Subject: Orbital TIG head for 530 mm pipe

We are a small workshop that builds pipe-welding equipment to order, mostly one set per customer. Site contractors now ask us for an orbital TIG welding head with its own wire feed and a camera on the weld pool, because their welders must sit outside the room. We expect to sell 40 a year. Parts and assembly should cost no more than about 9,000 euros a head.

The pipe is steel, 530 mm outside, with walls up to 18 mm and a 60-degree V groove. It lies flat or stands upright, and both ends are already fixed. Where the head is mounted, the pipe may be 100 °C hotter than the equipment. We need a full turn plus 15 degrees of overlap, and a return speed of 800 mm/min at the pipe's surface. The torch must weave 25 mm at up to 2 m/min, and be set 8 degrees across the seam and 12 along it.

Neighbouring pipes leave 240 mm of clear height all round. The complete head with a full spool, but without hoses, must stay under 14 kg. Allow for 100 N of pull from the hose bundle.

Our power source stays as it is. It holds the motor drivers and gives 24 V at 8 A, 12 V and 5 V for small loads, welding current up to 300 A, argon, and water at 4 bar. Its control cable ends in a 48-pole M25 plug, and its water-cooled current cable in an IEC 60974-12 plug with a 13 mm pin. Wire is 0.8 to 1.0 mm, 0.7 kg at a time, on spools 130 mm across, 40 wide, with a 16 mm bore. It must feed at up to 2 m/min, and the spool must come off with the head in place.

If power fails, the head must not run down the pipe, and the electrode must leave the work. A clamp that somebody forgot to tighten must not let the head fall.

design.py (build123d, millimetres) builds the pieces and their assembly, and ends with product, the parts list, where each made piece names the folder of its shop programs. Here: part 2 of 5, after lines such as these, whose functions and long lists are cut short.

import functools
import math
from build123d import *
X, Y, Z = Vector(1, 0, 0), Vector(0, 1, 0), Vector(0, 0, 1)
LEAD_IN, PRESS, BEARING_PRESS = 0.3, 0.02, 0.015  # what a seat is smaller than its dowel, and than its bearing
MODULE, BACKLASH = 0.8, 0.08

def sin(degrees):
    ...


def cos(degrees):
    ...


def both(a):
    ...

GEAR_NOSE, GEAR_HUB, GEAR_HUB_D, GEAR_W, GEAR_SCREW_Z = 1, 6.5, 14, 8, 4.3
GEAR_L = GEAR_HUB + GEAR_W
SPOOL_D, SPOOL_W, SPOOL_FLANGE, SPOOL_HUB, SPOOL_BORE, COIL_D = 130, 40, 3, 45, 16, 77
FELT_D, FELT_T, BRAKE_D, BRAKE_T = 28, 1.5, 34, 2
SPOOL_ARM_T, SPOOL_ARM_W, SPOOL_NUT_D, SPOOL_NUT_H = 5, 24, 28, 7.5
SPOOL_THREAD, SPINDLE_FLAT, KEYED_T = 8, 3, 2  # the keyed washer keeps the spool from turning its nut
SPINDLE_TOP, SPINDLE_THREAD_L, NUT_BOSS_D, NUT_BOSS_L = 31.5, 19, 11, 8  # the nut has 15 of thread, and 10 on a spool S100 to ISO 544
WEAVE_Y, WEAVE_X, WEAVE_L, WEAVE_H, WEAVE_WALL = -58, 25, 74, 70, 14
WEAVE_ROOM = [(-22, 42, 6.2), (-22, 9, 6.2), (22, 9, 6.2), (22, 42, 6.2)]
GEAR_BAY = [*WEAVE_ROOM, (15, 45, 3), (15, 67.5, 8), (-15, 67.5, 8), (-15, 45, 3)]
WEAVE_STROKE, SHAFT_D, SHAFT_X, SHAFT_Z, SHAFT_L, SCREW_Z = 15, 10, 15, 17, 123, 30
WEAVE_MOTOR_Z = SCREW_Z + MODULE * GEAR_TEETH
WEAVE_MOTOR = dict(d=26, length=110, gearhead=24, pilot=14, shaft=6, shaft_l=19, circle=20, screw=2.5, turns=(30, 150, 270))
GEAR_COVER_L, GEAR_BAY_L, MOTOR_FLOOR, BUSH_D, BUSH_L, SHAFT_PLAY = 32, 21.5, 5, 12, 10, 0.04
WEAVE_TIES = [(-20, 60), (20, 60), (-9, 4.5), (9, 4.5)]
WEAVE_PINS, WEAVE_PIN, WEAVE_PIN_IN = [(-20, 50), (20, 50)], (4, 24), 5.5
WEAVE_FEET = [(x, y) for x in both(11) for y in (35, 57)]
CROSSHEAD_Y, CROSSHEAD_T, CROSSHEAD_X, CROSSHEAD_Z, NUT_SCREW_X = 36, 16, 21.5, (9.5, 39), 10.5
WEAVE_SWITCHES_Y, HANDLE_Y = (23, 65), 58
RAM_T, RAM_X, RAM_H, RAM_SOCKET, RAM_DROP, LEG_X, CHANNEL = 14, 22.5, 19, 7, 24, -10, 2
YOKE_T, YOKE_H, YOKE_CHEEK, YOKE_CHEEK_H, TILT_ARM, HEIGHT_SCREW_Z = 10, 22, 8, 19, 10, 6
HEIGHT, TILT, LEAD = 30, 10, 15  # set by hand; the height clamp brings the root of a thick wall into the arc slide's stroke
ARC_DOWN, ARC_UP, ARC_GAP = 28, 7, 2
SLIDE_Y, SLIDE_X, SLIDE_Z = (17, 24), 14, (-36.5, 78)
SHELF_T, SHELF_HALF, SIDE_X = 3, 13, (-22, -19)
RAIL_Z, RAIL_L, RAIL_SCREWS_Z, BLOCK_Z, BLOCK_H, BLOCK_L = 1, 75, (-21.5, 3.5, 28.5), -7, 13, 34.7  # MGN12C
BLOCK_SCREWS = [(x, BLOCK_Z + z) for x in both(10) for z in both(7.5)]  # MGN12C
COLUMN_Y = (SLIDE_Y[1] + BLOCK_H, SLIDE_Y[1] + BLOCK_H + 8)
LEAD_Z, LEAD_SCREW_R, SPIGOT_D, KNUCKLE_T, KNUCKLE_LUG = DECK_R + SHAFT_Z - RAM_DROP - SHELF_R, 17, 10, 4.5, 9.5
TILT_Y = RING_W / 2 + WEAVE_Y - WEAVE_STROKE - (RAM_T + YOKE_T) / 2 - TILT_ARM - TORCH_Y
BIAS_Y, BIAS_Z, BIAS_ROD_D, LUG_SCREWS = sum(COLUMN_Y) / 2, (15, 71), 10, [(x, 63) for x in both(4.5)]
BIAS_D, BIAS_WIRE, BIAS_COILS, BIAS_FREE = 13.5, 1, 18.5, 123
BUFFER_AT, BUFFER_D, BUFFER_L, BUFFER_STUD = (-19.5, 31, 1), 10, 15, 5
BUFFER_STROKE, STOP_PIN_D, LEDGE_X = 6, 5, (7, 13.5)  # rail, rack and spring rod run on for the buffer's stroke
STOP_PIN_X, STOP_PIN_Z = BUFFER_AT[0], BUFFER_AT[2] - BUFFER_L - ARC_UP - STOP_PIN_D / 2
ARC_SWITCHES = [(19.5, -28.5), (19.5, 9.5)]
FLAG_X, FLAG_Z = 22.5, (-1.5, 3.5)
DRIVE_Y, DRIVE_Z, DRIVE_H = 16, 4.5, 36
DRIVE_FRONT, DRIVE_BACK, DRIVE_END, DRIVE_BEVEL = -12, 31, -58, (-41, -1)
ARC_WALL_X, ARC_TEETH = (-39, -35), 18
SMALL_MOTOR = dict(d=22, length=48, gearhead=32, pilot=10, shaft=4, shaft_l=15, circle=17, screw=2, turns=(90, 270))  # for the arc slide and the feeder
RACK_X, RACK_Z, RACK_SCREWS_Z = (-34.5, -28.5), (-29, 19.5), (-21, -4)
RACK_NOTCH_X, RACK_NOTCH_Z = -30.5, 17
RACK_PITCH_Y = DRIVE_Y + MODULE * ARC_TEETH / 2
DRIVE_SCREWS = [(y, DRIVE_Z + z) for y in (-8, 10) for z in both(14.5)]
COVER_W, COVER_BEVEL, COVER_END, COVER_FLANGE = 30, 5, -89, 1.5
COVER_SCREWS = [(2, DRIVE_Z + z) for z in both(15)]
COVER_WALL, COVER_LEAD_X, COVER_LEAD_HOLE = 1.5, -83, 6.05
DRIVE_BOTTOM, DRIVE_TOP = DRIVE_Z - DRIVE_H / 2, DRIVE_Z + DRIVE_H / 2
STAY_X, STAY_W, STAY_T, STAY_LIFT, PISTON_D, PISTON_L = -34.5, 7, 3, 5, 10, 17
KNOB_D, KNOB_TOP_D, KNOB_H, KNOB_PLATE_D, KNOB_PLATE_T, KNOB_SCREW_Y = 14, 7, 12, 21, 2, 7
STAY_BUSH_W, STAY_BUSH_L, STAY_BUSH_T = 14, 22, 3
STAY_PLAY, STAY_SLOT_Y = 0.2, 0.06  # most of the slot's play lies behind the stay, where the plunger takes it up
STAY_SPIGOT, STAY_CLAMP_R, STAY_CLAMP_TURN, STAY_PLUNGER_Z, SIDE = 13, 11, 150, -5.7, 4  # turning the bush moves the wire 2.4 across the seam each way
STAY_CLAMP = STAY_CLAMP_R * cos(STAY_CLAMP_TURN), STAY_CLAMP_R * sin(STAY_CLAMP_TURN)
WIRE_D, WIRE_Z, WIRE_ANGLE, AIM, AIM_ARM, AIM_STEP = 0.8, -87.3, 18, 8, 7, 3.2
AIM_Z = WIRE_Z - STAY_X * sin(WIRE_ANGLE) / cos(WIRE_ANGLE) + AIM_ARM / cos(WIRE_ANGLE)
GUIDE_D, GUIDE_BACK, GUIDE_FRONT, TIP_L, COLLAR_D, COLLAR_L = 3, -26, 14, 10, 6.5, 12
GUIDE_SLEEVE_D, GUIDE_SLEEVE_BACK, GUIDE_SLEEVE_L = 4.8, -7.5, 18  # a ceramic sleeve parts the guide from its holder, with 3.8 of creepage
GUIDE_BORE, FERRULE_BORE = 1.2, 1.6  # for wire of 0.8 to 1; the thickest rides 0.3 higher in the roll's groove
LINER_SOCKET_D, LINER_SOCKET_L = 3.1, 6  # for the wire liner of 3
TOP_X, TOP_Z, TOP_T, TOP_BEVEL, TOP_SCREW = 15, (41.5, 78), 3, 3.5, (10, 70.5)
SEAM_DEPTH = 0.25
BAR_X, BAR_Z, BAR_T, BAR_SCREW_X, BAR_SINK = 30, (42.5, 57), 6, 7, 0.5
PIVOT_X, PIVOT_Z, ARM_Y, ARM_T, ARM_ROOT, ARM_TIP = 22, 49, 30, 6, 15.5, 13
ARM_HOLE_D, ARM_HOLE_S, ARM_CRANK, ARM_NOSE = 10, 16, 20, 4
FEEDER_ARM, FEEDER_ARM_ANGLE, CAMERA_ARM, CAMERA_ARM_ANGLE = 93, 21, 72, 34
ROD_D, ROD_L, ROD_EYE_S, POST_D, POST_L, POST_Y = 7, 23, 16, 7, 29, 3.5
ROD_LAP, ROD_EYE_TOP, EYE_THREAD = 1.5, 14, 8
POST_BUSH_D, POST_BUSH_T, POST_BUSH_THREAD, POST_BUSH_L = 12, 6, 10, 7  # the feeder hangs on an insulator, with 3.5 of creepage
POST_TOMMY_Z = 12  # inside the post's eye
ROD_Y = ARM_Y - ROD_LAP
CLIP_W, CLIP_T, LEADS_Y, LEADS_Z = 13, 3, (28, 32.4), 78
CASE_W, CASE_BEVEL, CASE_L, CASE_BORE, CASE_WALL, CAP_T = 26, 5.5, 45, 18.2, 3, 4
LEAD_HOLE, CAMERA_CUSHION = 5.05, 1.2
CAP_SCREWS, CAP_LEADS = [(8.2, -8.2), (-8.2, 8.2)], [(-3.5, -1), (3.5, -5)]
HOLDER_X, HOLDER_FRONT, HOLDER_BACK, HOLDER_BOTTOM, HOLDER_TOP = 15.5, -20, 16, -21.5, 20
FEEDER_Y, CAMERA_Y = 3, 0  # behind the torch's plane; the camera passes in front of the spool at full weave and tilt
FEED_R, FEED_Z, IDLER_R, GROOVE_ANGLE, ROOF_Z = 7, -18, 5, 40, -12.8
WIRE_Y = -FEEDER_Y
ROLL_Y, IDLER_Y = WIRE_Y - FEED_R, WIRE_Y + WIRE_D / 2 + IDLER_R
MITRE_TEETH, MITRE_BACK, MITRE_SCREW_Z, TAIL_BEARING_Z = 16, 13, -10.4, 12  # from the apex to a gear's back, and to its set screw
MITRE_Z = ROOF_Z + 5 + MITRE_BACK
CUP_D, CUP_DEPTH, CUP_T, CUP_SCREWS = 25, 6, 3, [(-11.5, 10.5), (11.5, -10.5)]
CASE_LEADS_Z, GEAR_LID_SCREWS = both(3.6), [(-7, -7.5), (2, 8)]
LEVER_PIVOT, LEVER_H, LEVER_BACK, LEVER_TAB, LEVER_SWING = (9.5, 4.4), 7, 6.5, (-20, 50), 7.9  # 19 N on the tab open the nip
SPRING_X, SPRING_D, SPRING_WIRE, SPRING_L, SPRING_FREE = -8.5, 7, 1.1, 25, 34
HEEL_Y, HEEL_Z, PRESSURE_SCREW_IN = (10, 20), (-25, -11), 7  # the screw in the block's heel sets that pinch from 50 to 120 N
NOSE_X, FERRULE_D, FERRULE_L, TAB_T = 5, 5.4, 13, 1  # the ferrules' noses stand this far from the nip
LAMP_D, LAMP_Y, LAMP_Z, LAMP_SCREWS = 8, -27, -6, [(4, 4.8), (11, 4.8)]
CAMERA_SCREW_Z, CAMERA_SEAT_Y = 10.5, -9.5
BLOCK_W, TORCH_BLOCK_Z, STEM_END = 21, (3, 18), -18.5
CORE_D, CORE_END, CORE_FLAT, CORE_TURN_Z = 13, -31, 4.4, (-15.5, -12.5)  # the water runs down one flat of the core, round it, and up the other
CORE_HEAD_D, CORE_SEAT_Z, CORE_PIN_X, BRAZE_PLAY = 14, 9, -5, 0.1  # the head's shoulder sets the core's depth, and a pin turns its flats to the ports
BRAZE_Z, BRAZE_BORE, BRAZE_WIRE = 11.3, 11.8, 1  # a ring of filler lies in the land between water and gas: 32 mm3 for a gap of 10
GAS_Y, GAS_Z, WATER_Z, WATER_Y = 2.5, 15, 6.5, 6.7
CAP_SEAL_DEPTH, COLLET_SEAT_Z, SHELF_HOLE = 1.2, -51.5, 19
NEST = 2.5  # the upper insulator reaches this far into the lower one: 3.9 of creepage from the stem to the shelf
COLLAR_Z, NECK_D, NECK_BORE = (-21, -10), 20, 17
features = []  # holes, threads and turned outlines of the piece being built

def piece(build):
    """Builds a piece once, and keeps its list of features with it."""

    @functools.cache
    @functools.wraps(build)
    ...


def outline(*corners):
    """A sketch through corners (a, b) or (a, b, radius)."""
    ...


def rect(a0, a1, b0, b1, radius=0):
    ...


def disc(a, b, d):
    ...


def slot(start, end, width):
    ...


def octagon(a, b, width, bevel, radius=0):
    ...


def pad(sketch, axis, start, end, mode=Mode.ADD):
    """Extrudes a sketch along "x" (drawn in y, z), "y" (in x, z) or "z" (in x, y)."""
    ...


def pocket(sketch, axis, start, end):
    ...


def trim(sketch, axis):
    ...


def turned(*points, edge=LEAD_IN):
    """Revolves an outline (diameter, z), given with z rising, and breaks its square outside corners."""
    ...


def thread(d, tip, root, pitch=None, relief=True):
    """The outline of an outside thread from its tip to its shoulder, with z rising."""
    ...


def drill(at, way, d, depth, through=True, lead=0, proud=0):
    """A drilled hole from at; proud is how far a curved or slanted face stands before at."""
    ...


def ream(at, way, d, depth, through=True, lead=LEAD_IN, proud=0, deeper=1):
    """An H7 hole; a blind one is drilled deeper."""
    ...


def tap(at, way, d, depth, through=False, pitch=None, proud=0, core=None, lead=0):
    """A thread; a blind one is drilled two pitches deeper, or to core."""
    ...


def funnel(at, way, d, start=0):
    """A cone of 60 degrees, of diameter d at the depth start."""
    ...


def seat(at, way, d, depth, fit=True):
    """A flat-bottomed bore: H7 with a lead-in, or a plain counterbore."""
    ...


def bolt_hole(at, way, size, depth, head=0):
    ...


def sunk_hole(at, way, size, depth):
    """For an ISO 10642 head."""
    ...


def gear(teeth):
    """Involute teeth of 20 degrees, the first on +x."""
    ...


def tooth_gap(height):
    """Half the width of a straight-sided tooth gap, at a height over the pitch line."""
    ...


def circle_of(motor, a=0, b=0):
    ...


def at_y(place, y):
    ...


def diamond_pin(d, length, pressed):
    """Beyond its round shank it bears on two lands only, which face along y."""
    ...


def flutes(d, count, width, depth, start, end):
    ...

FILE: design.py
@piece
def make_spool_nut():
    with BuildPart() as nut:
        turned((NUT_BOSS_D, -NUT_BOSS_L), (NUT_BOSS_D, 0), (SPOOL_NUT_D, 0), (SPOOL_NUT_D, SPOOL_NUT_H), edge=0.6)
        tap((0, 0, -NUT_BOSS_L), Z, SPOOL_THREAD, NUT_BOSS_L + SPOOL_NUT_H, through=True, pitch=1)
    return nut.part


KEYED_BOTTOM = -NUT_BOSS_L - 0.7


@piece
def make_keyed_washer():
    """Its cup centres the felt and the spool, and the cup's floor sits on the spindle's flat."""
    with BuildPart() as washer:
        turned((SPOOL_BORE - 0.3, KEYED_BOTTOM), (SPOOL_BORE - 0.3, 0), (SPOOL_NUT_D, 0), (SPOOL_NUT_D, KEYED_T))
        seat((0, 0, KEYED_T), -Z, NUT_BOSS_D + 0.5, -KEYED_BOTTOM, fit=False)
        with BuildSketch(mode=Mode.PRIVATE) as key:
            add(disc(0, 0, SPOOL_THREAD + 0.4) & rect(-SPOOL_BORE, SPINDLE_FLAT + 0.2, -SPOOL_BORE, SPOOL_BORE))
            fillet(key.vertices().group_by(Axis.X)[-1], 1.55)
        pocket(key.sketch, "z", KEYED_BOTTOM, 0)
    return washer.part


@piece
def make_brake_felt():
    with BuildPart() as felt:
        pad(disc(0, 0, FELT_D), "z", 0, FELT_T)
        drill((0, 0, FELT_T), -Z, SPOOL_BORE + 0.4, FELT_T)
    return felt.part


# ---------------------------------------------------------------- weave slide

MOTOR_PLATE_END = WEAVE_L + WEAVE_WALL


def weave_outline():
    return outline((-WEAVE_X, 0), (WEAVE_X, 0), (WEAVE_X, WEAVE_H, 4), (-WEAVE_X, WEAVE_H, 4))


@piece
def make_weave_housing():
    with BuildPart() as housing:
        pad(weave_outline(), "y", 0, WEAVE_L)
        pocket(outline(*WEAVE_ROOM), "y", WEAVE_WALL, WEAVE_L)
        for x in both(SHAFT_X):
            ream((x, 0, SHAFT_Z), Y, BUSH_D, WEAVE_WALL, lead=0)
            seat((x, 0, SHAFT_Z), Y, 16, 3)
            drill((x, CROSSHEAD_Y + 4, WEAVE_H), -Z, 4, 29)  # for the key of the crosshead's screws
        for place in WEAVE_TIES:
            tap(at_y(place, WEAVE_L), -Y, 4, 10.2)
        for place in WEAVE_PINS:
            ream(at_y(place, WEAVE_L), -Y, 4 - PRESS, 6, through=False)
        for x, y in WEAVE_FEET:
            tap((x, y, 0), Z, 4, WEAVE_ROOM[1][1], through=True)
        for y in WEAVE_SWITCHES_Y:
            tap((WEAVE_X, y, SCREW_Z), -X, 5, WEAVE_X - WEAVE_ROOM[2][0], through=True, pitch=0.5)
        tap((0, HANDLE_Y, WEAVE_H), -Z, 8, 16)
    return housing.part


@piece
def make_motor_plate():
    with BuildPart() as plate:
        pad(weave_outline(), "y", 0, WEAVE_WALL)
        for x in both(SHAFT_X):
            ream((x, 0, SHAFT_Z), Y, BUSH_D, WEAVE_WALL)
        drill((0, 0, SCREW_Z), Y, 13, WEAVE_WALL)
        seat((0, 0, SCREW_Z), Y, 15 - BEARING_PRESS, 5)
        seat((0, WEAVE_WALL, SCREW_Z), -Y, 15 - BEARING_PRESS, 5)
        for place in WEAVE_TIES:
            bolt_hole(at_y(place, 0), Y, 4, WEAVE_WALL)
        for place in WEAVE_PINS:
            ream(at_y(place, 0), Y, 4, WEAVE_WALL)
    return plate.part


@piece
def make_weave_diamond_pin():
    with BuildPart() as pin:
        diamond_pin(*WEAVE_PIN, WEAVE_PIN_IN)
    return pin.part


@piece
def make_screw_spacer():
    with BuildPart() as spacer:
        turned((8.5, 0), (8.5, WEAVE_WALL - 10), edge=0.15)
        drill((0, 0, WEAVE_WALL - 10), -Z, 6.1, WEAVE_WALL - 10)
    return spacer.part


@piece
def make_gear_cover():
    """The motor stands on its back; the hole in its top is for the key of the motor's gear."""
    face = GEAR_BAY_L + MOTOR_FLOOR
    with BuildPart() as cover:
        pad(weave_outline(), "y", 0, GEAR_COVER_L)
        pocket(outline(*GEAR_BAY), "y", 0, GEAR_BAY_L)
        for x in both(SHAFT_X):
            seat((x, GEAR_BAY_L, SHAFT_Z), Y, SHAFT_D + 1, 7.5, fit=False)
        seat((0, GEAR_COVER_L, WEAVE_MOTOR_Z), -Y, WEAVE_MOTOR["d"] + 0.5, GEAR_COVER_L - face, fit=False)
        ream((0, face, WEAVE_MOTOR_Z), -Y, WEAVE_MOTOR["pilot"], MOTOR_FLOOR)
        for place in circle_of(WEAVE_MOTOR, 0, WEAVE_MOTOR_Z):
            bolt_hole(at_y(place, GEAR_BAY_L), Y, 2.5, MOTOR_FLOOR)
        drill((0, GEAR_HUB + GEAR_L - GEAR_SCREW_Z, WEAVE_H), -Z, 3, 3)
        for place in WEAVE_TIES:
            bolt_hole(at_y(place, 0), Y, 4, GEAR_COVER_L)
        for place in WEAVE_PINS:
            ream(at_y(place, 0), Y, 4, 5, through=False)
    return cover.part


@piece
def make_weave_shaft():
    with BuildPart() as shaft:
        turned((SHAFT_D - SHAFT_PLAY, 0), (SHAFT_D - SHAFT_PLAY, SHAFT_L), edge=0.6)
        tap((0, 0, 0), Z, 5, 12.5)
    return shaft.part


@piece
def make_crosshead():
    with BuildPart() as head:
        pad(rect(-CROSSHEAD_X, CROSSHEAD_X, *CROSSHEAD_Z, 6), "y", 0, CROSSHEAD_T)
        ream((0, CROSSHEAD_T, SCREW_Z), -Y, 14, CROSSHEAD_T)
        ream((0, 0, SHAFT_Z - 2), Y, 4 - PRESS, 9, through=False)
        for side in both(1):
            ream((side * SHAFT_X, 0, SHAFT_Z), Y, SHAFT_D, CROSSHEAD_T)
            tap((side * NUT_SCREW_X, CROSSHEAD_T, SCREW_Z), -Y, 3, 7.5)
            tap((side * SHAFT_X, 4, CROSSHEAD_Z[1]), -Z, 4, CROSSHEAD_Z[1] - SHAFT_Z - 3, through=True)
    return head.part


YOKE_Y = TILT_ARM + YOKE_T / 2


@piece
def make_ram():
    """Its origin lies on the tilt axis. The yoke slides in the channel of its leg, and the ends of the slot stop the screws."""
    (front, back), (low, high) = [YOKE_Y + y for y in both(RAM_T / 2)], [RAM_DROP + z for z in both(RAM_H / 2)]
    foot = -HEIGHT - HEIGHT_SCREW_Z - 8
    with BuildPart() as ram:
        pad(outline((-RAM_X, high, 4), (-RAM_X, foot, 4), (LEG_X, foot), (LEG_X, low, 3.2), (RAM_X, low, 4), (RAM_X, high, 4)), "y", front, back)
        pocket(rect(TILT_ARM - 0.03, TILT_ARM + YOKE_T + 0.03, foot - 10, low - 0.2, 3.2), "x", LEG_X - CHANNEL, 0)
        pocket(slot((YOKE_Y, HEIGHT_SCREW_Z - 0.15), (YOKE_Y, 0.15 - HEIGHT_SCREW_Z - HEIGHT), 5.3), "x", -RAM_X, LEG_X)
        for x in both(SHAFT_X):
            seat((x, back, RAM_DROP), -Y, SHAFT_D, RAM_SOCKET)
            sunk_hole((x, front, RAM_DROP), Y, 5, RAM_T - RAM_SOCKET)
    return ram.part


@piece
def make_yoke():
    """Its origin lies on the tilt axis."""
    with BuildPart() as yoke:
        pad(rect(LEG_X - CHANNEL, KNUCKLE_LUG, *both(YOKE_H / 2)), "y", TILT_ARM, TILT_ARM + YOKE_T)
        pad(slot((0, 0), (TILT_ARM, 0), YOKE_CHEEK_H), "x", -YOKE_CHEEK, 0)
        seat((0, 0, 0), -X, SPIGOT_D, 4)
        bolt_hole((-YOKE_CHEEK, 0, 0), X, 6, YOKE_CHEEK)
        for z in both(HEIGHT_SCREW_Z):
            tap((LEG_X - CHANNEL, YOKE_Y, z), X, 5, 10)
    return yoke.part


@piece
def make_knuckle():
    """Its origin lies where the tilt and lead axes cross; the lug's heel stops the tilt, the slots stop the lead."""
    face, half = COLUMN_Y[1] - TILT_Y, YOKE_CHEEK_H / 2 - 1
    heel = (TILT_ARM - half * sin(TILT)) / cos(TILT) - 0.01
    with BuildPart() as knuckle:
        pad(rect(-11.5, 11.5, *both(LEAD_SCREW_R + 6), 7), "y", face, face + KNUCKLE_T)
        pad(rect(face + 1, heel, -half, half), "x", 0, KNUCKLE_LUG)
        pad(disc(0, 0, SPIGOT_D - 0.04), "x", -3.5, 0)
        pad(disc(0, 0, SPIGOT_D - 0.04), "y", face - 4, face)
        with BuildSketch() as slots:
            for middle in both(90):
                with BuildLine(mode=Mode.PRIVATE) as path:
                    CenterArc((0, 0), LEAD_SCREW_R, middle - LEAD + 0.5, 2 * LEAD - 1)
                SlotArc(path.wire(), 5.3)
        pocket(slots.sketch, "y", face, face + KNUCKLE_T)
        tap((KNUCKLE_LUG, 0, 0), -X, 6, KNUCKLE_LUG + 3.5, through=True)
    return knuckle.part


# ---------------------------------------------------------------- arc slide


@piece
def make_column():
    """It carries both stops of the slide: a lug for the buffer, and a ledge on which the crossbar lands."""
    (front, back), (x, _, z), reach = COLUMN_Y, BUFFER_AT, SLIDE_Y[1] + 1.5
    with BuildPart() as column:
        toe = [(-9, -33.5, 3.2), (-9, LEAD_Z - LEAD_SCREW_R - 6, 3), (9, LEAD_Z - LEAD_SCREW_R - 6, 3), (9, -33.5, 3.2)]
        pad(outline((-36, -33.5, 2), *toe, (25, -33.5, 2), (25, BIAS_Z[0], 2), (-14, BIAS_Z[0], 3), (-14, 6, 3.2), (-36, 6, 2)), "y", front, back)
        pad(rect(x - BUFFER_D / 2, x + BUFFER_D / 2, z, z + BUFFER_STUD), "y", reach, front)
        pad(rect(*LEDGE_X, BLOCK_Z + BLOCK_L / 2 + 0.5, BAR_Z[0] - ARC_DOWN), "y", reach, front)
        tap(Vector(BUFFER_AT) + Z * BUFFER_STUD, -Z, 4, BUFFER_STUD, through=True)
        tap((0, BIAS_Y, BIAS_Z[0]), -Z, 5, 9.2, core=10.4)
        ream((0, back, LEAD_Z), -Y, SPIGOT_D, back - front)
        for z in both(LEAD_SCREW_R):
            tap((0, back, LEAD_Z + z), -Y, 5, back - front, through=True)
        for place in BLOCK_SCREWS + [(sum(RACK_X) / 2, z) for z in RACK_SCREWS_Z]:
            bolt_hole(at_y(place, back), -Y, 3, back - front, head=3)
        for place in ARC_SWITCHES:
            tap(at_y(place, back), -Y, 5, back - front, through=True, pitch=0.5)
    return column.part


def rack_notch():
    pocket(rect(DRIVE_Y, ARM_Y, RACK_NOTCH_Z, RACK_Z[1]), "x", RACK_NOTCH_X, RACK_X[1])


@piece
def make_rack():
    """Its top lets the crossbar come down beside the teeth, and the feeder's arm behind them."""
    tip, root, step = RACK_PITCH_Y - MODULE, RACK_PITCH_Y + 1.25 * MODULE, math.pi * MODULE
    with BuildPart() as rack:
        pad(outline((tip, RACK_Z[0]), (COLUMN_Y[0], RACK_Z[0]), (COLUMN_Y[0], 1), (ARM_Y - 1, 1, 2.2), (ARM_Y - 1, RACK_Z[1]), (tip, RACK_Z[1])), "x", *RACK_X)
        for z in (DRIVE_Z + k * step for k in range(-13, 7)):
            wide, narrow = tooth_gap(MODULE + 0.1), tooth_gap(-1.25 * MODULE)
            pocket(outline((tip - 0.1, z - wide), (root, z - narrow), (root, z + narrow), (tip - 0.1, z + wide)), "x", *RACK_X)
        rack_notch()
        for z in RACK_SCREWS_Z:
            tap((sum(RACK_X) / 2, COLUMN_Y[0], z), -Y, 3, 6.5)
    return rack.part


ARC_PINION_L, ARC_PINION_SCREW_Z = 11.5, 8.5


@piece
def make_arc_pinion():
    """Its teeth lie next to the motor's bearing."""
    tip, width = MODULE * (ARC_TEETH + 2), RACK_X[1] - RACK_X[0]
    with BuildPart() as pinion:
        turned((tip, 0), (tip, width), (11, width), (11, ARC_PINION_L))
        trim(gear(ARC_TEETH), "z")
        ream((0, 0, 0), Z, SMALL_MOTOR["shaft"], ARC_PINION_L)
        tap((5.5, 0, ARC_PINION_SCREW_Z), -X, 3, 4.5, through=True)
    return pinion.part


@piece
def make_bias_spring():
    with BuildPart() as spring:
        pad(disc(0, 0, BIAS_D).cut(disc(0, 0, BIAS_D - 2 * BIAS_WIRE)), "z", 0, BIAS_Z[1] - BIAS_Z[0])
    return spring.part


@piece
def make_spring_rod():
    length = BIAS_Z[1] - BIAS_Z[0] + ARC_UP + BUFFER_STROKE + 2
    with BuildPart() as rod:
        turned(*thread(5, -8, 0), (BIAS_ROD_D, 0), (BIAS_ROD_D, length), edge=0.6)
        pocket(rect(-0.8, 0.8, -6, 6), "z", length - 1.5, length)
    return rod.part


@piece
def make_spring_lug():
    face, under, end = SLIDE_Y[1], BIAS_Z[1], BIAS_Y + BIAS_D / 2 + 1
    with BuildPart() as lug:
        pad(outline((face, BAR_Z[1] + 1), (face + 5, BAR_Z[1] + 1), (face + 5, under, 3.2), (end, under), (end, under + 3.5), (face, under + 3.5)), "x", *both(BIAS_D / 2 + 1))
        drill((0, BIAS_Y, under + 3.5), -Z, BIAS_ROD_D + 0.5, 3.5)
        for place in LUG_SCREWS:
            bolt_hole(at_y(place, face), Y, 3, 5)
    return lug.part


@piece
def make_slide():
    front, back = SLIDE_Y
    with BuildPart() as slide:
        ear = [(STOP_PIN_X - 5.5, STOP_PIN_Z + 3, 4), (STOP_PIN_X - 5.5, STOP_PIN_Z - 5.5, 4), (1 - SLIDE_X, STOP_PIN_Z - 5.5, 3.2)]
        left = [(-SLIDE_X, DRIVE_TOP, 3.2), (SIDE_X[0], DRIVE_TOP), (SIDE_X[0], DRIVE_BOTTOM), *ear, (1 - SLIDE_X, SLIDE_Z[0], 2)]
        right = [(SLIDE_X - 1, SLIDE_Z[0], 2), (SLIDE_X - 1, FLAG_Z[0], 3.2), (FLAG_X, FLAG_Z[0]), (FLAG_X, FLAG_Z[1]), (SLIDE_X, FLAG_Z[1], 3.2)]
        pad(outline(*left, *right, (SLIDE_X, SLIDE_Z[1], 4), (-SLIDE_X, SLIDE_Z[1], 4)), "y", front, back)
        wall = [(SIDE_X[1], 0, 3.2), (SIDE_X[1], DRIVE_TOP), (SIDE_X[0], DRIVE_TOP), (SIDE_X[0], DRIVE_BOTTOM), (SIDE_X[1], DRIVE_BOTTOM), (SIDE_X[1], -SHELF_T, 3.2)]
        pad(outline((SHELF_HALF, -SHELF_T), (SHELF_HALF, 0), *wall), "y", -SHELF_HALF, front)
        drill((0, 0, -SHELF_T), Z, SHELF_HOLE, SHELF_T)
        for y, z in DRIVE_SCREWS:
            bolt_hole((SIDE_X[0], y, z), X, 3, SIDE_X[1] - SIDE_X[0])
        for place in [(0, z) for z in RAIL_SCREWS_Z] + LUG_SCREWS:
            tap(at_y(place, back), -Y, 3, back - front, through=True)
        ream((STOP_PIN_X, back, STOP_PIN_Z), -Y, STOP_PIN_D - PRESS, back - front)
        for side in both(1):
            tap((side * BAR_SCREW_X, back, PIVOT_Z + 2), -Y, 4, back - front, through=True)
            tap((side * TOP_SCREW[0], back, TOP_SCREW[1]), -Y, 2.5, back - front, through=True)
        tap((0, (front + back) / 2, SLIDE_Z[1]), -Z, 2.5, 6)
    return slide.part


@piece
def make_drive_housing():
    right, (wall, room) = SIDE_X[0], ARC_WALL_X
    with BuildPart() as housing:
        plan = [(right, DRIVE_FRONT), (right, RACK_PITCH_Y - 1.5), (room, RACK_PITCH_Y - 1.5), (room, DRIVE_BACK), (DRIVE_END, DRIVE_BACK), (DRIVE_END, DRIVE_BEVEL[1]), (DRIVE_BEVEL[0], DRIVE_FRONT)]
        pad(outline(*plan), "z", DRIVE_BOTTOM, DRIVE_TOP)
        seat((DRIVE_END, DRIVE_Y, DRIVE_Z), X, SMALL_MOTOR["d"] + 0.4, wall - DRIVE_END, fit=False)
        pocket(rect(DRIVE_Y - 9, DRIVE_BACK + 10, DRIVE_Z - 11.8, DRIVE_Z + 11.8, 5), "x", room, right)
        ream((wall, DRIVE_Y, DRIVE_Z), X, SMALL_MOTOR["pilot"], room - wall)
        for y, z in circle_of(SMALL_MOTOR, DRIVE_Y, DRIVE_Z):
            sunk_hole((room, y, z), -X, 2, room - wall)
        seat((STAY_X, 0, DRIVE_BOTTOM), Z, PISTON_D, PISTON_L + 2 * STAY_LIFT)
        drill((STAY_X, 0, DRIVE_TOP), -Z, 4.2, DRIVE_H - PISTON_L - 2 * STAY_LIFT)
        seat((STAY_X, 0, DRIVE_TOP), -Z, 9.5, 2.6, fit=False)
        for side in both(1):
            tap((STAY_X, side * KNOB_SCREW_Y, DRIVE_TOP), -Z, 2.5, 4.7)
        seat((STAY_X, 0, DRIVE_BOTTOM), Z, STAY_SPIGOT, 1.6)
        tap((STAY_X + STAY_CLAMP[0], STAY_CLAMP[1], DRIVE_BOTTOM), Z, 3, 6)
        for y, z in DRIVE_SCREWS:
            tap((right, y, z), -X, 3, 6)
        for y, z in COVER_SCREWS:
            tap((DRIVE_END, y, z), X, 2.5, 5.5)
    return housing.part


COVER_LEAD = COVER_LEAD_X, DRIVE_Y + 6, DRIVE_Z + COVER_W / 2


@piece
def make_end_cover():
    """The motor's lead lies in the upper rear corner while the cover slides on, and leaves through the top."""
    flange = DRIVE_END - COVER_FLANGE
    with BuildPart() as cover:
        pad(rect(DRIVE_BEVEL[1], DRIVE_BACK, DRIVE_BOTTOM, DRIVE_TOP), "x", flange, DRIVE_END)
        pad(octagon(DRIVE_Y, DRIVE_Z, COVER_W, COVER_BEVEL), "x", COVER_END, flange)
        pocket(octagon(DRIVE_Y, DRIVE_Z, COVER_W - 2 * COVER_WALL, COVER_BEVEL - 0.8, 6.2), "x", COVER_END + COVER_WALL, DRIVE_END)
        drill(COVER_LEAD, -Z, COVER_LEAD_HOLE, 4)
        for y, z in COVER_SCREWS:
            bolt_hole((DRIVE_END, y, z), -X, 2.5, COVER_FLANGE)
    return cover.part


@piece
def make_knob_plate():
    with BuildPart() as plate:
        turned((KNOB_PLATE_D, 0), (KNOB_PLATE_D, KNOB_PLATE_T))
        drill((0, 0, KNOB_PLATE_T), -Z, 4.1, KNOB_PLATE_T)
        for y in both(KNOB_SCREW_Y):
            sunk_hole((0, y, KNOB_PLATE_T), -Z, 2.5, KNOB_PLATE_T)
    return plate.part


@piece
def make_knob():
    with BuildPart() as knob:
        turned((KNOB_D, 0), (KNOB_D, 3), (KNOB_TOP_D + 1, KNOB_H - 1), (KNOB_TOP_D - 1, KNOB_H))
        ream((0, 0, 0), Z, 4, 7, through=False)
        tap((0, KNOB_D / 2, 3), -Y, 2.5, KNOB_D / 2 - 1.2, through=True)
    return knob.part


@piece
def make_lift_screw():
    with BuildPart() as screw:
        turned(*thread(4, -22, -6, relief=False), (4, -2), (7.6, -2), (7.6, 0), (3.98, 0), (3.98, KNOB_PLATE_T + 6.5))
    return screw.part


def aimed(x, z):
    """A place seen from the guide's pivot along the wire, as x and z on the stay."""
    return x * cos(WIRE_ANGLE) + z * sin(WIRE_ANGLE), z * cos(WIRE_ANGLE) - x * sin(WIRE_ANGLE)


STAY_SHOULDER = DRIVE_BOTTOM + STAY_LIFT - AIM_Z


@piece
def make_stay():
    """Its origin lies on the guide's pivot; the two flats of its toe stop the guide's swing."""
    toe, sole = 4, AIM_STEP - 0.01
    left, right = [aimed(side * (toe * cos(AIM) + sole * sin(AIM)), toe * sin(AIM) - sole * cos(AIM)) for side in both(1)]
    with BuildPart() as stay:
        turned((12, -4.6), (12, STAY_SHOULDER - 3), (PISTON_D - 0.04, STAY_SHOULDER - 1), (PISTON_D - 0.04, STAY_SHOULDER + PISTON_L))
        for side in both(1):
            pocket(rect(side * STAY_T / 2, side * PISTON_D, -6, STAY_SHOULDER), "x", -PISTON_D, PISTON_D)
        strip = [(STAY_W / 2, STAY_SHOULDER), (STAY_W / 2, -1.5), right, (*aimed(0, -sole / cos(AIM)), sole), left, (-STAY_W / 2, 3), (-STAY_W / 2, STAY_SHOULDER)]
        trim(outline((PISTON_D, 100), (PISTON_D, STAY_SHOULDER), *strip, (-PISTON_D, STAY_SHOULDER), (-PISTON_D, 100)), "y")
        tap((0, 0, STAY_SHOULDER + PISTON_L), -Z, 4, 14)
        tap((0, -STAY_T / 2, 0), Y, 3, STAY_T, through=True)
    return stay.part


@piece
def make_stay_bush():
    """A spring plunger in its boss holds the stay against the front of the slot."""
    half, (x, y) = STAY_BUSH_W / 2, STAY_CLAMP
    with BuildPart() as bush:
        pad(outline((-half, -STAY_BUSH_L / 2, 3), (half, -STAY_BUSH_L / 2, 3), (half, 13, 2), (x - 4, 13, 4), (x - 4, y - 5, 2), (-half, y - 5, 4.2)), "z", -STAY_BUSH_T, 0)
        pad(rect(-4, 4, STAY_T / 2 + 0.5, 13), "z", STAY_PLUNGER_Z - 3.8, -STAY_BUSH_T)
        pad(disc(0, 0, STAY_SPIGOT - 0.04).cut(disc(0, 0, PISTON_D + 0.3)), "z", 0, 1.4)
        pocket(slot((-STAY_W / 2 - 1.1, STAY_SLOT_Y), (STAY_W / 2, STAY_SLOT_Y), STAY_T + STAY_PLAY), "z", -STAY_BUSH_T, 0)
        with BuildSketch(mode=Mode.PRIVATE) as swing:
            with BuildLine(mode=Mode.PRIVATE) as path:
                CenterArc((0, 0), STAY_CLAMP_R, STAY_CLAMP_TURN - SIDE + 0.5, 2 * SIDE - 1)
            SlotArc(path.wire(), 3.2)
        pocket(swing.sketch, "z", -STAY_BUSH_T, 0)
        tap((0, 13, STAY_PLUNGER_Z), -Y, 5, 11, through=True)
    return bush.part


@piece
def make_guide_holder():
    """Its origin lies on its pivot, x along the wire."""
    front, back, bottom = -STAY_T / 2 - 2.5, 5, -AIM_ARM - 3.4
    with BuildPart() as holder:
        pad(outline((-4.5, bottom, 1), (4.5, bottom, 1), (4.5, -AIM_STEP), (2, 5.5, 2.5), (-5, 3.5, 2.5), (-4.5, -AIM_STEP)), "y", front, back)
        pocket(rect(-10, 10, -AIM_STEP, 10), "y", -STAY_T / 2, back)
        drill((0, front, 0), Y, 3.1, 2.5)
        drill((-4.5, 0, -AIM_ARM), X, GUIDE_SLEEVE_D + 0.05, 9)
        tap((0, back, -AIM_ARM), -Y, 2.5, back - 2, through=True)
    return holder.part

@piece
def make_guide_tube():
    with BuildPart() as tube:
        turned(*thread(3, GUIDE_BACK, GUIDE_BACK + 6, relief=False), *thread(3, GUIDE_FRONT, GUIDE_FRONT - 4, relief=False), (2.3, GUIDE_FRONT + 2), edge=0)  # its nose seats in the tip
        drill((0, 0, GUIDE_FRONT + 2), -Z, GUIDE_BORE, GUIDE_FRONT + 2 - GUIDE_BACK)
        funnel((0, 0, GUIDE_BACK), Z, 1.8)
    return tube.part


@piece
def make_guide_tip():
    with BuildPart() as tip:
        turned((4.8, 0), (4.8, TIP_L - 5), (2.6, TIP_L), edge=0.15)
        drill((0, 0, 0), Z, GUIDE_BORE, TIP_L)
        tap((0, 0, 0), Z, 3, 4, core=4.95)
    return tip.part


@piece
def make_guide_collar():
    """The liner lies in its socket, against the funnel of the guide tube."""
    with BuildPart() as collar:
        turned((COLLAR_D, 0), (COLLAR_D, COLLAR_L - 2), (5, COLLAR_L - 2), (5, COLLAR_L))
        tap((0, 0, COLLAR_L), -Z, 3, COLLAR_L - LINER_SOCKET_L, through=True)
        drill((0, 0, 0), Z, LINER_SOCKET_D, LINER_SOCKET_L, through=False, lead=LEAD_IN)
    return collar.part


# ---------------------------------------------------------------- top bracket and arms


@piece
def make_top_plate():
    low, high = TOP_Z
    with BuildPart() as plate:
        pad(outline((-TOP_X, low), (TOP_X, low), (TOP_X, high - TOP_BEVEL), (TOP_X - TOP_BEVEL, high), (TOP_BEVEL - TOP_X, high), (-TOP_X, high - TOP_BEVEL)), "z", 0, TOP_T)
        pocket(outline((BAR_Z[1], TOP_T - SEAM_DEPTH), *[(BAR_Z[1] + y, TOP_T) for y in both(SEAM_DEPTH)]), "x", *both(TOP_X))
        for x in both(TOP_SCREW[0]):
            sunk_hole((x, TOP_SCREW[1], TOP_T), -Z, 2.5, TOP_T)
    return plate.part


@piece
def make_crossbar():
    low, high = BAR_Z
    half = [(BAR_X - 6, low), (BAR_X, low + 4.5), (BAR_X, high - 4), (BAR_X - 4, high)]
    with BuildPart() as bar:
        pad(outline(*half, *[(-x, z) for x, z in half[::-1]]), "y", SLIDE_Y[1], ARM_Y)
        for side in both(1):
            bolt_hole((side * PIVOT_X, SLIDE_Y[1], PIVOT_Z), Y, 5, BAR_T)
            seat((side * PIVOT_X, SLIDE_Y[1], PIVOT_Z), Y, 10.5, BAR_SINK, fit=False)
            bolt_hole((side * BAR_SCREW_X, ARM_Y, PIVOT_Z + 2), -Y, 4, BAR_T)
    return bar.part


@piece
def make_lead_clip():
    front, top = SLIDE_Y[0], SLIDE_Z[1]
    with BuildPart() as clip:
        pad(outline((front, top), (SLIDE_Y[1] + 1.1, top, 1.05), (SLIDE_Y[1] + 1.1, top - 3), (LEADS_Y[1] + 2.8, top - 3), (LEADS_Y[1] + 2.8, top + CLIP_T, 1), (front, top + CLIP_T, 1)), "x", *both(CLIP_W / 2))
        sunk_hole((0, sum(SLIDE_Y) / 2, top + CLIP_T), -Z, 2.5, CLIP_T)
        for y, d in zip(LEADS_Y, (4.1, 3.1)):
            drill((CLIP_W / 2, y, LEADS_Z), -X, d, CLIP_W)
    return clip.part


def cranked(length, s, t=0):
    """A place on an arm's bent nose."""
    return length + s * cos(ARM_CRANK) + t * sin(ARM_CRANK), t * cos(ARM_CRANK) - s * sin(ARM_CRANK)


def arm(length, holes):
    root, tip = ARM_ROOT / 2, ARM_TIP / 2
    pad(outline((-root, -root, root - 0.5), (length - 6, -tip - 0.5, 4), cranked(length, ARM_NOSE, -4.5), cranked(length, ARM_NOSE, 4.5), (length - 1, tip + 0.5, 6), (-root, root, root - 0.5)), "z", *both(ARM_T / 2))
    tap((0, 0, ARM_T / 2), -Z, 5, ARM_T, through=True)
    bolt_hole((*cranked(length, 0.3), ARM_T / 2), -Z, 3, ARM_T)
    for s in holes:
        drill((s, 0, ARM_T / 2), -Z, ARM_HOLE_D, ARM_T)


@piece
def make_feeder_arm():
    with BuildPart() as part:
        arm(FEEDER_ARM, (ARM_HOLE_S, FEEDER_ARM - 8.5))
    return part.part


@piece
def make_camera_arm():
    with BuildPart() as part:
        arm(CAMERA_ARM, (ARM_HOLE_S - 1.5,))
    return part.part


@piece
def make_swivel_rod():
    """Its flat laps the arm, and its shoulder butts against the arm's nose."""
    with BuildPart() as rod:
        turned((ROD_D - 0.03, -3), (ROD_D - 0.03, ROD_L), edge=0.5)
        pocket(rect(-ROD_D, ROD_D, ROD_LAP, ROD_D), "z", -3, ARM_NOSE)
        tap((0, ROD_LAP, 0.3), -Y, 3, ROD_D / 2 + ROD_LAP, through=True)
    return rod.part


@piece
def make_rod_eye():
    with BuildPart() as eye:
        turned((12, -8), (12, ROD_EYE_TOP), edge=0.5)
        ream((6, 0, 0), -X, ROD_D, 12, lead=0)
        tap((0, 0, ROD_EYE_TOP), -Z, EYE_THREAD, 9.5, pitch=1, core=10.5)
        tap((0, 0, -8), Z, 4, 5.5, through=True)
    return eye.part


@piece
def make_post_eye():
    with BuildPart() as eye:
        turned(*thread(EYE_THREAD, POST_Y - ROD_Y + ROD_EYE_TOP - 8, -5.2, pitch=1), (13, -5.2), (13, 6), edge=0.8)
        ream((0, 6.5, 0), -Y, POST_D, 13, lead=0)
        tap((6.5, 0, 0), -X, 4, 4, through=True)
    return eye.part


@piece
def make_post():
    with BuildPart() as post:
        turned(*thread(5, -6.5, 0), (9, 0), (9, 4), (POST_D - 0.03, 4), (POST_D - 0.03, POST_L))
    return post.part


@piece
def make_feeder_post():
    """Its thread takes two diameters of the insulator's laminate."""
    with BuildPart() as post:
        turned(*thread(5, -12, 0), (9, 0), (9, 1.2), (POST_D - 0.03, 1.2), (POST_D - 0.03, POST_L - POST_BUSH_T))
        drill((0, POST_D / 2, POST_TOMMY_Z), -Y, 3, POST_D)  # for a tommy bar
    return post.part


@piece
def make_post_insulator():
    """The wire is part of the welding circuit, so the feeder has no metal path to the head."""
    with BuildPart() as bush:
        turned(*thread(POST_BUSH_THREAD, -POST_BUSH_L, 0, pitch=1), (POST_BUSH_D, 0), (POST_BUSH_D, POST_BUSH_T))
        tap((0, 0, -POST_BUSH_L), Z, 5, POST_BUSH_L + POST_BUSH_T, through=True)
    return bush.part


# ---------------------------------------------------------------- feeder and camera

CASE_END = CASE_L / 2
CASE_LEADS_X = -(CASE_END + HOLDER_X) / 2


def holder(bottom, top):
    """The block that hangs on a post; bottom and top are the corners of its side that differ."""
    pad(outline((HOLDER_FRONT, HOLDER_BOTTOM, 1), *bottom, (HOLDER_BACK, HOLDER_TOP, 4), *top), "x", *both(HOLDER_X))


@piece
def make_feeder_block():
    """The roll's shaft stands in it on two bearings; the motor drives it from behind, through mitre gears."""
    (wall, back), (low, high), inner = HEEL_Y, HEEL_Z, FEED_R + 1.5
    with BuildPart() as block:
        holder([(wall, HOLDER_BOTTOM), (wall, low), (back, low, 2), (back, high), (HOLDER_BACK, high)], [(HOLDER_FRONT, HOLDER_TOP, 12)])
        tap((0, POST_Y - FEEDER_Y, HOLDER_TOP), -Z, POST_BUSH_THREAD, POST_BUSH_L + 2.6, through=True, pitch=1)
        room = [(-inner, ROLL_Y - 8, 4.2), (inner, ROLL_Y - 8, 4.2), (inner, 0.3), (13.4, 0.3, 2.6), (13.4, wall, 2.6), (-HOLDER_X - 3, wall), (-HOLDER_X - 3, 0.3), (-inner, 0.3)]
        pocket(outline(*room), "z", low, ROOF_Z)
        seat((0, ROLL_Y, ROOF_Z), Z, 15 - BEARING_PRESS, 5)
        seat((0, ROLL_Y, ROOF_Z), Z, 14.1, MITRE_Z - 2 - ROOF_Z, fit=False)
        ream((0, ROLL_Y, MITRE_Z - 2), Z, 7.03, TAIL_BEARING_Z + 5.2 - MITRE_Z, through=False, deeper=0.6, lead=0)
        seat((0, HOLDER_BACK, MITRE_Z), -Y, CUP_D, CUP_DEPTH + CUP_T + 0.3)
        seat((0, HOLDER_BACK, MITRE_Z), -Y, 14.6, HOLDER_BACK - ROLL_Y - 1.5, fit=False)  # it opens wide into the shaft's bore
        for x, z in CUP_SCREWS:
            tap((x, HOLDER_BACK, MITRE_Z + z), -Y, 3, 6)
        tap((SPRING_X, back, FEED_Z), -Y, 10, back - wall, through=True, pitch=1)
        tap((*LEVER_PIVOT, ROOF_Z), Z, 3, 5.3)
        tap((HOLDER_X, WIRE_Y, FEED_Z), -X, 4, HOLDER_X - inner, through=True)
        ream((-HOLDER_X, WIRE_Y, FEED_Z), X, 3, HOLDER_X - inner)
        drill((-HOLDER_X, ROLL_Y, FEED_Z + 2.6), X, 3, HOLDER_X - inner)  # for the key of the roll's screw
        drill((HOLDER_X, ROLL_Y + 3.5, MITRE_Z - 4), -X, 6, HOLDER_X - 4, through=False)  # the gears are greased through here
        for y, z in GEAR_LID_SCREWS:
            tap((HOLDER_X, y, z), -X, 2.5, 5.8)
        for y, z in CAP_SCREWS:
            tap((-HOLDER_X, y, z), X, 2, 5.6)
        for x, z in LAMP_SCREWS:
            tap((x, HOLDER_FRONT, z), Y, 2.5, 6.7)
    return block.part


@piece
def make_camera_holder():
    with BuildPart() as block:
        holder([(HOLDER_BACK, HOLDER_BOTTOM, 4)], [(HOLDER_FRONT + 6, HOLDER_TOP), (HOLDER_FRONT, HOLDER_TOP - 5)])
        tap((0, POST_Y - CAMERA_Y, HOLDER_TOP), -Z, 5, HOLDER_TOP - CASE_W / 2 + 1, through=True)
        pocket(octagon(0, 0, CASE_W + 0.24, CASE_BEVEL + 0.07, 2.6), "x", *both(HOLDER_X))
        tap((0, HOLDER_FRONT, CAMERA_SCREW_Z), Y, 4, 12.2, through=True)
    return block.part


def case(start, end):
    pad(octagon(0, 0, CASE_W, CASE_BEVEL, 2.6), "x", start, end)


@piece
def make_feeder_case():
    """It holds the plug between the motor's leads, which come in at its back, and the leads from the sleeves."""
    with BuildPart() as part:
        case(-CASE_END, -HOLDER_X)
        pocket(disc(0, 0, CASE_BORE), "x", -CASE_END, -HOLDER_X)
        for y, z in CAP_SCREWS:
            bolt_hole((-CASE_END, y, z), X, 2, CASE_END - HOLDER_X)
        for z in CASE_LEADS_Z:
            drill((CASE_LEADS_X, CASE_W / 2, z), -Y, LEAD_HOLE, 7)
    return part.part


@piece
def make_gear_lid():
    with BuildPart() as lid:
        case(HOLDER_X, CASE_END)
        for y, z in GEAR_LID_SCREWS:
            sunk_hole((CASE_END, y, z), -X, 2.5, CASE_END - HOLDER_X)
    return lid.part


@piece
def make_motor_cup():
    """Its origin lies on the motor's face."""
    with BuildPart() as cup:
        pad(disc(0, 0, CUP_D - 0.04), "z", -CUP_DEPTH, CUP_T)
        pad(rect(-15, 15, -14.5, 14.5, 3), "z", -CUP_DEPTH - CUP_T, -CUP_DEPTH)
        pocket(disc(0, 0, SMALL_MOTOR["d"] + 0.4), "z", -CUP_DEPTH - CUP_T, 0)
        ream((0, 0, CUP_T), -Z, SMALL_MOTOR["pilot"], CUP_T)
        for x, y in circle_of(SMALL_MOTOR):
            sunk_hole((x, y, CUP_T), -Z, 2, CUP_T)
        for x, y in CUP_SCREWS:
            bolt_hole((x, y, -CUP_DEPTH - CUP_T), Z, 3, CUP_T)
    return cup.part


@piece
def make_camera_case():
    with BuildPart() as part:
        case(-CASE_END, CASE_END)
        seat((CASE_END, 0, 0), -X, CASE_BORE, CASE_L - CASE_WALL, fit=False)
        for y, z in CAP_SCREWS:
            tap((CASE_END, -y, z), -X, 2, 5)
        drill((-CASE_END, 0, 0), X, 12, CASE_WALL, lead=0.5)
        pocket(rect(-3, 3, CAMERA_SCREW_Z - 2.2, CASE_W), "y", -CASE_W, CAMERA_SEAT_Y)
    return part.part


@piece
def make_case_cap():
    with BuildPart() as cap:
        pad(octagon(0, 0, CASE_W, CASE_BEVEL, 2.6), "z", 0, CAP_T)
        for y, z in CAP_SCREWS:
            bolt_hole((-y, z, CAP_T), -Z, 2, CAP_T)
        for y, z in CAP_LEADS:
            drill((-y, z, CAP_T), -Z, LEAD_HOLE, CAP_T, lead=0.2)
    return cap.part


def bent_tube(d, wall, first, radius, angle, last):
    """From the origin along +z, then bent toward +x."""
    features.append(dict(kind="bent", d=d, wall=wall, first=first, radius=radius, angle=angle, last=last))
    with BuildLine(Plane.XZ) as path:
        knee = radius * (1 - cos(angle)), first + radius * sin(angle)
        Line((0, 0), (0, first))
        RadiusArc((0, first), knee, radius)
        Line(knee, (knee[0] + last * sin(angle), knee[1] + last * cos(angle)))
    sweep(disc(0, 0, d).cut(disc(0, 0, d - 2 * wall)), path=path.wire())


ELBOW = (7, 12, 35, 5)  # first leg, radius, angle, last leg


@piece
def make_lead_elbow():
    with BuildPart() as tube:
        bent_tube(5, 0.8, *ELBOW)
    return tube.part


@piece
def make_feed_roll():
    """The wire rides on the groove's flanks, clear of its floor."""
    rim, groove, apex = 2 * FEED_R + 0.2, 2 * FEED_R - 1.1, FEED_R - (WIRE_D / 2 - 0.01) / sin(GROOVE_ANGLE / 2)
    half, floor = [(d / 2 - apex) * sin(GROOVE_ANGLE / 2) / cos(GROOVE_ANGLE / 2) for d in (rim, groove)]
    with BuildPart() as roll:
        turned((rim, -2.5), (rim, -half), (groove, -floor), (groove, floor), (rim, half), (rim, 4.4), edge=0.2)
        ream((0, 0, 4.4), -Z, 4, 6.9)
        tap((rim / 2, 0, 2.6), -X, 2.5, rim / 2 - 1.2, through=True)
    return roll.part


@piece
def make_roll_shaft():
    collar, journal, tail = FEED_Z + 4.4, ROOF_Z + 4.9, TAIL_BEARING_Z
    with BuildPart() as shaft:
        turned((3.99, FEED_Z - 2.5), (3.99, collar), (7.6, collar), (7.6, ROOF_Z), (5.99, ROOF_Z), (5.99, journal), (3.99, journal), (3.99, tail), (2.97, tail), (2.97, tail + 3), edge=0.15)
        for low, high in ((FEED_Z - 2.5, collar - 0.2), (journal + 0.5, journal + 5)):
            pocket(rect(1.5, 4, -4, 4), "z", low, high)
    return shaft.part


@piece
def make_pressure_lever():
    """The idler turns in its fork, between the pivot and the spring; its tab stands out behind the block."""
    (px, py), (tab, end), (low, high) = LEVER_PIVOT, LEVER_TAB, [FEED_Z + z for z in both(LEVER_H / 2)]
    back = [(px + 3.5, py + 3.5, 3.4), (5, py + 3.5, 3), (2, LEVER_BACK, 3.2), (tab, LEVER_BACK, 3.2), (tab, end, 1.9)]
    front = [(tab - 4, end, 1.9), (tab - 4, 1.6, 5), (-6.5, 1.6, 3.2), (-2.5, IDLER_Y - 3, 3), (2.5, IDLER_Y - 3, 3), (6, py - 3.5, 3.2), (px + 3.5, py - 3.5, 2)]
    with BuildPart() as lever:
        pad(outline(*back, *front), "z", low, high)
        pad(disc(px, py, 6.4), "z", high, ROOF_Z - 0.1)
        pocket(rect(-6, 6, FEED_Z - 2.1, FEED_Z + 2.1, 1.55), "y", -2, 9)
        ream((px, py, low), Z, 4, ROOF_Z - 0.1 - low, lead=0.2)
        ream((0, IDLER_Y, low), Z, 3 - PRESS, LEVER_H, lead=0.1)
        ream((SPRING_X, LEVER_BACK, FEED_Z), -Y, 4 - PRESS, LEVER_BACK - 1.6, lead=0.1)
    return lever.part


@piece
def make_pressure_spring():
    with BuildPart() as spring:
        pad(disc(0, 0, SPRING_D).cut(disc(0, 0, SPRING_D - 2 * SPRING_WIRE)), "z", 0, SPRING_L)
    return spring.part


PRESSURE_SCREW_L = LEVER_BACK + SPRING_L + 2.5 - HEEL_Y[1] + PRESSURE_SCREW_IN


@piece
def make_pressure_screw():
    """The spring lies in its bore."""
    head = PRESSURE_SCREW_L - 8
    with BuildPart() as screw:
        turned(*thread(10, 0, head - 2, pitch=1, relief=False), (10, head), (14, head), (14, PRESSURE_SCREW_L))
        seat((0, 0, 0), Z, SPRING_D + 0.3, PRESSURE_SCREW_L - 2.5, fit=False)
        flutes(14, 10, 3, 0.6, head, PRESSURE_SCREW_L)
    return screw.part


@piece
def make_outlet_ferrule():
    """Its funnel catches the wire's end just behind the nip."""
    nose = NOSE_X - HOLDER_X - TAB_T
    with BuildPart() as ferrule:
        turned((3, nose), *thread(4, -7.5, 0), (FERRULE_D, 0), (FERRULE_D, FERRULE_L - TAB_T), edge=0.1)
        drill((0, 0, nose), Z, FERRULE_BORE, -5 - nose)
        drill((0, 0, FERRULE_L - TAB_T), -Z, FERRULE_BORE, FERRULE_L - TAB_T + 5, through=False)
        funnel((0, 0, nose), Z, 2.5)
        drill((0, 0, FERRULE_L - TAB_T), -Z, LINER_SOCKET_D, FERRULE_L - TAB_T - 1.5, through=False)
    return ferrule.part


@piece
def make_ferrule_tab():
    """A tab washer under the outlet ferrule."""
    with BuildPart() as tab:
        pad(outline((-4, 4, 3), (-4, -3), (-5.5, -8, 1), (5.5, -8, 1), (4, -3), (4, 4, 3)), "z", 0, TAB_T)
        drill((0, 0, TAB_T), -Z, 4.1, TAB_T)
    return tab.part


@piece
def make_inlet_ferrule():
    """The conduit's end bears in it, and presses its shoulder onto the block."""
    nose = NOSE_X - HOLDER_X
    with BuildPart() as ferrule:
        turned((2.8, nose), (2.8, -7.5), (3 + PRESS, -7), (3 + PRESS, 0), (FERRULE_D, 0), (FERRULE_D, FERRULE_L), edge=0.2)
        drill((0, 0, nose), Z, FERRULE_BORE, -5 - nose)
        drill((0, 0, FERRULE_L), -Z, FERRULE_BORE, FERRULE_L + 5, through=False)
        drill((0, 0, FERRULE_L), -Z, LINER_SOCKET_D, FERRULE_L - 1.5, through=False)
    return ferrule.part


@piece
def make_lamp_holder():
    with BuildPart() as part:
        pad(rect(-2, HOLDER_X, LAMP_Z - 5.5, 8), "y", HOLDER_FRONT - 2, HOLDER_FRONT)
        pad(outline((HOLDER_FRONT - 1, LAMP_Z - 5.5), (HOLDER_FRONT - 1, LAMP_Z + 5.5), (LAMP_Y - 5.5, LAMP_Z + 5.5, 5), (LAMP_Y - 5.5, LAMP_Z - 5.5, 5)), "x", 6, HOLDER_X - 1)
        tap((HOLDER_X - 1, LAMP_Y, LAMP_Z), -X, LAMP_D, HOLDER_X - 7, through=True, pitch=1)
        for x, z in LAMP_SCREWS:
            sunk_hole((x, HOLDER_FRONT - 2, z), Y, 2.5, 2)
    return part.part


# ---------------------------------------------------------------- torch


@piece
def make_torch_body():
    """The hole in its front is for rinsing the flux out of the water way, and is then plugged."""
    (low, high), half = TORCH_BLOCK_Z, BLOCK_W / 2
    with BuildPart() as body:
        turned((14.6, STEM_END), *thread(16, -14.5, -4, pitch=1), (16, -4), (16, low), (30, low), (30, high), edge=0.15)
        trim(rect(-half, half, -half, half, 1.5), "z")
        ream((0, 0, high), -Z, CORE_D, high - STEM_END, lead=0)
        seat((0, 0, high), -Z, CORE_HEAD_D, high - CORE_SEAT_Z)
        drill((-half, 0, WATER_Z), X, 2 + BRAZE_PLAY, half + CORE_PIN_X)
        drill((half, GAS_Y, GAS_Z), -X, 2.5, half - 4.5)
        seat((half, GAS_Y, GAS_Z), -X, 4, 3, fit=False)
        for y, depth in zip(both(WATER_Y), (half + WATER_Y, half + 1)):
            drill((half, y, WATER_Z), -X, 3, depth, through=False)
            seat((half, y, WATER_Z), -X, 4.5, 4, fit=False)
        drill((-WATER_Y, -half, WATER_Z), Y, 3, half - WATER_Y, through=False)
    return body.part


@piece
def make_torch_core():
    """It carries the current and the heat between the collet's body and the water."""
    top, (low, high), d, head = TORCH_BLOCK_Z[1], CORE_TURN_Z, CORE_D - BRAZE_PLAY, CORE_HEAD_D - BRAZE_PLAY
    groove = lambda floor, z, width: [(head, z - width / 2), (floor, z - width / 2), (floor, z + width / 2), (head, z + width / 2)]
    stem = [(d, CORE_END), (d, low), (2 * CORE_FLAT, low), (2 * CORE_FLAT, high), (d, high), (d, CORE_SEAT_Z)]
    with BuildPart() as core:
        turned(*stem, (head, CORE_SEAT_Z), *groove(BRAZE_BORE, BRAZE_Z, BRAZE_WIRE + 0.1), *groove(11, GAS_Z, 2.4), (head, top), edge=0.15)
        for side in both(1):
            pocket(rect(-CORE_D, CORE_D, side * CORE_FLAT, side * CORE_D), "z", high, WATER_Z + 1.8)
        tap((0, 0, CORE_END), Z, 10, 9, pitch=1)
        drill((0, 0, CORE_END), Z, 7, 34, through=False)
        tap((0, 0, top), -Z, 7, 15.5, through=True, pitch=0.75)
        seat((0, 0, top), -Z, 8.5, 6.2, fit=False)
        drill((5.5, 0, GAS_Z), -X, 2.2, 11)
        drill((-d / 2, 0, WATER_Z), X, 2 + BRAZE_PLAY, d / 2 + CORE_PIN_X, through=False)
    return core.part


@piece
def make_water_plug():
    with BuildPart() as plug:
        turned((2.95, 0), (2.95, 2), edge=0.1)
    return plug.part


def nipple(socket, depth, d, length, bore, foot):
    turned((socket - 0.06, -depth), (socket - 0.06, 0), *foot, (d, length - 7), *thread(d, length, length - 7, pitch=0.75), edge=0.15)
    drill((0, 0, length), -Z, bore, length + depth)
    funnel((0, 0, length), -Z, d - 2)  # the union's cone seals here


GAS_NIPPLE_L, WATER_NIPPLE_L = 16.5, 12


@piece
def make_gas_nipple():
    with BuildPart() as part:
        nipple(4, 3, 6, GAS_NIPPLE_L, 2.5, [(6, 0)])
    return part.part


@piece
def make_water_nipple():
    with BuildPart() as part:
        nipple(4.5, 4, 8, WATER_NIPPLE_L, 3, [(6.8, 0), (6.8, 1.8), (8, 1.8)])
    return part.part


@piece
def make_upper_insulator():
    """Its back lies against the slide and its wall against the torch's block, so that the torch can't turn."""
    top, back, end = TORCH_BLOCK_Z[0], SLIDE_Y[0] - 0.05, -SHELF_T - NEST
    with BuildPart() as part:
        pad(outline((-12, -12, 3), (12, -12, 3), (12, back, 1), (-12, back, 1)), "z", 0, top)
        pad(rect(-9, 9, BLOCK_W / 2 + 0.05, back), "z", top, top + 6)
        pad(disc(0, 0, SHELF_HOLE - 0.1), "z", end, 0)
        drill((0, 0, end), Z, 16.2, top - end, lead=0.3)
    return part.part


@piece
def make_lower_insulator():
    low, high = COLLAR_Z
    with BuildPart() as part:
        turned((NECK_BORE - 0.03, -36), (NECK_BORE - 0.03, low + 3.7), *thread(20, low + 3.7, high, pitch=1), (24, high), (25.5, high + 1), (25.5, -6), (24, -5), (22, -5), (22, -SHELF_T))
        tap((0, 0, -SHELF_T), -Z, 16, 13, pitch=1, core=0.3 - SHELF_T - STEM_END)
        seat((0, 0, -SHELF_T), -Z, SHELF_HOLE + 0.1, NEST + 0.3, fit=False)
        drill((0, 0, -SHELF_T), -Z, CORE_D + 0.4, 33)
        for a in (45, 135):
            drill((12.75 * cos(a), 12.75 * sin(a), -7.5), (-cos(a), -sin(a), 0), 2.5, 2.5, through=False)  # for a hook spanner
    return part.part


@piece
def make_ribbed_collar():
    low, high = COLLAR_Z
    with BuildPart() as collar:
        turned((23, low), (23, high), edge=0.4)
        tap((0, 0, high), -Z, 20, 8.4, pitch=1, core=10)
        drill((0, 0, high), -Z, NECK_BORE + 0.3, high - low)
        flutes(23, 10, 5, 0.7, low, high - 3)
    return collar.part
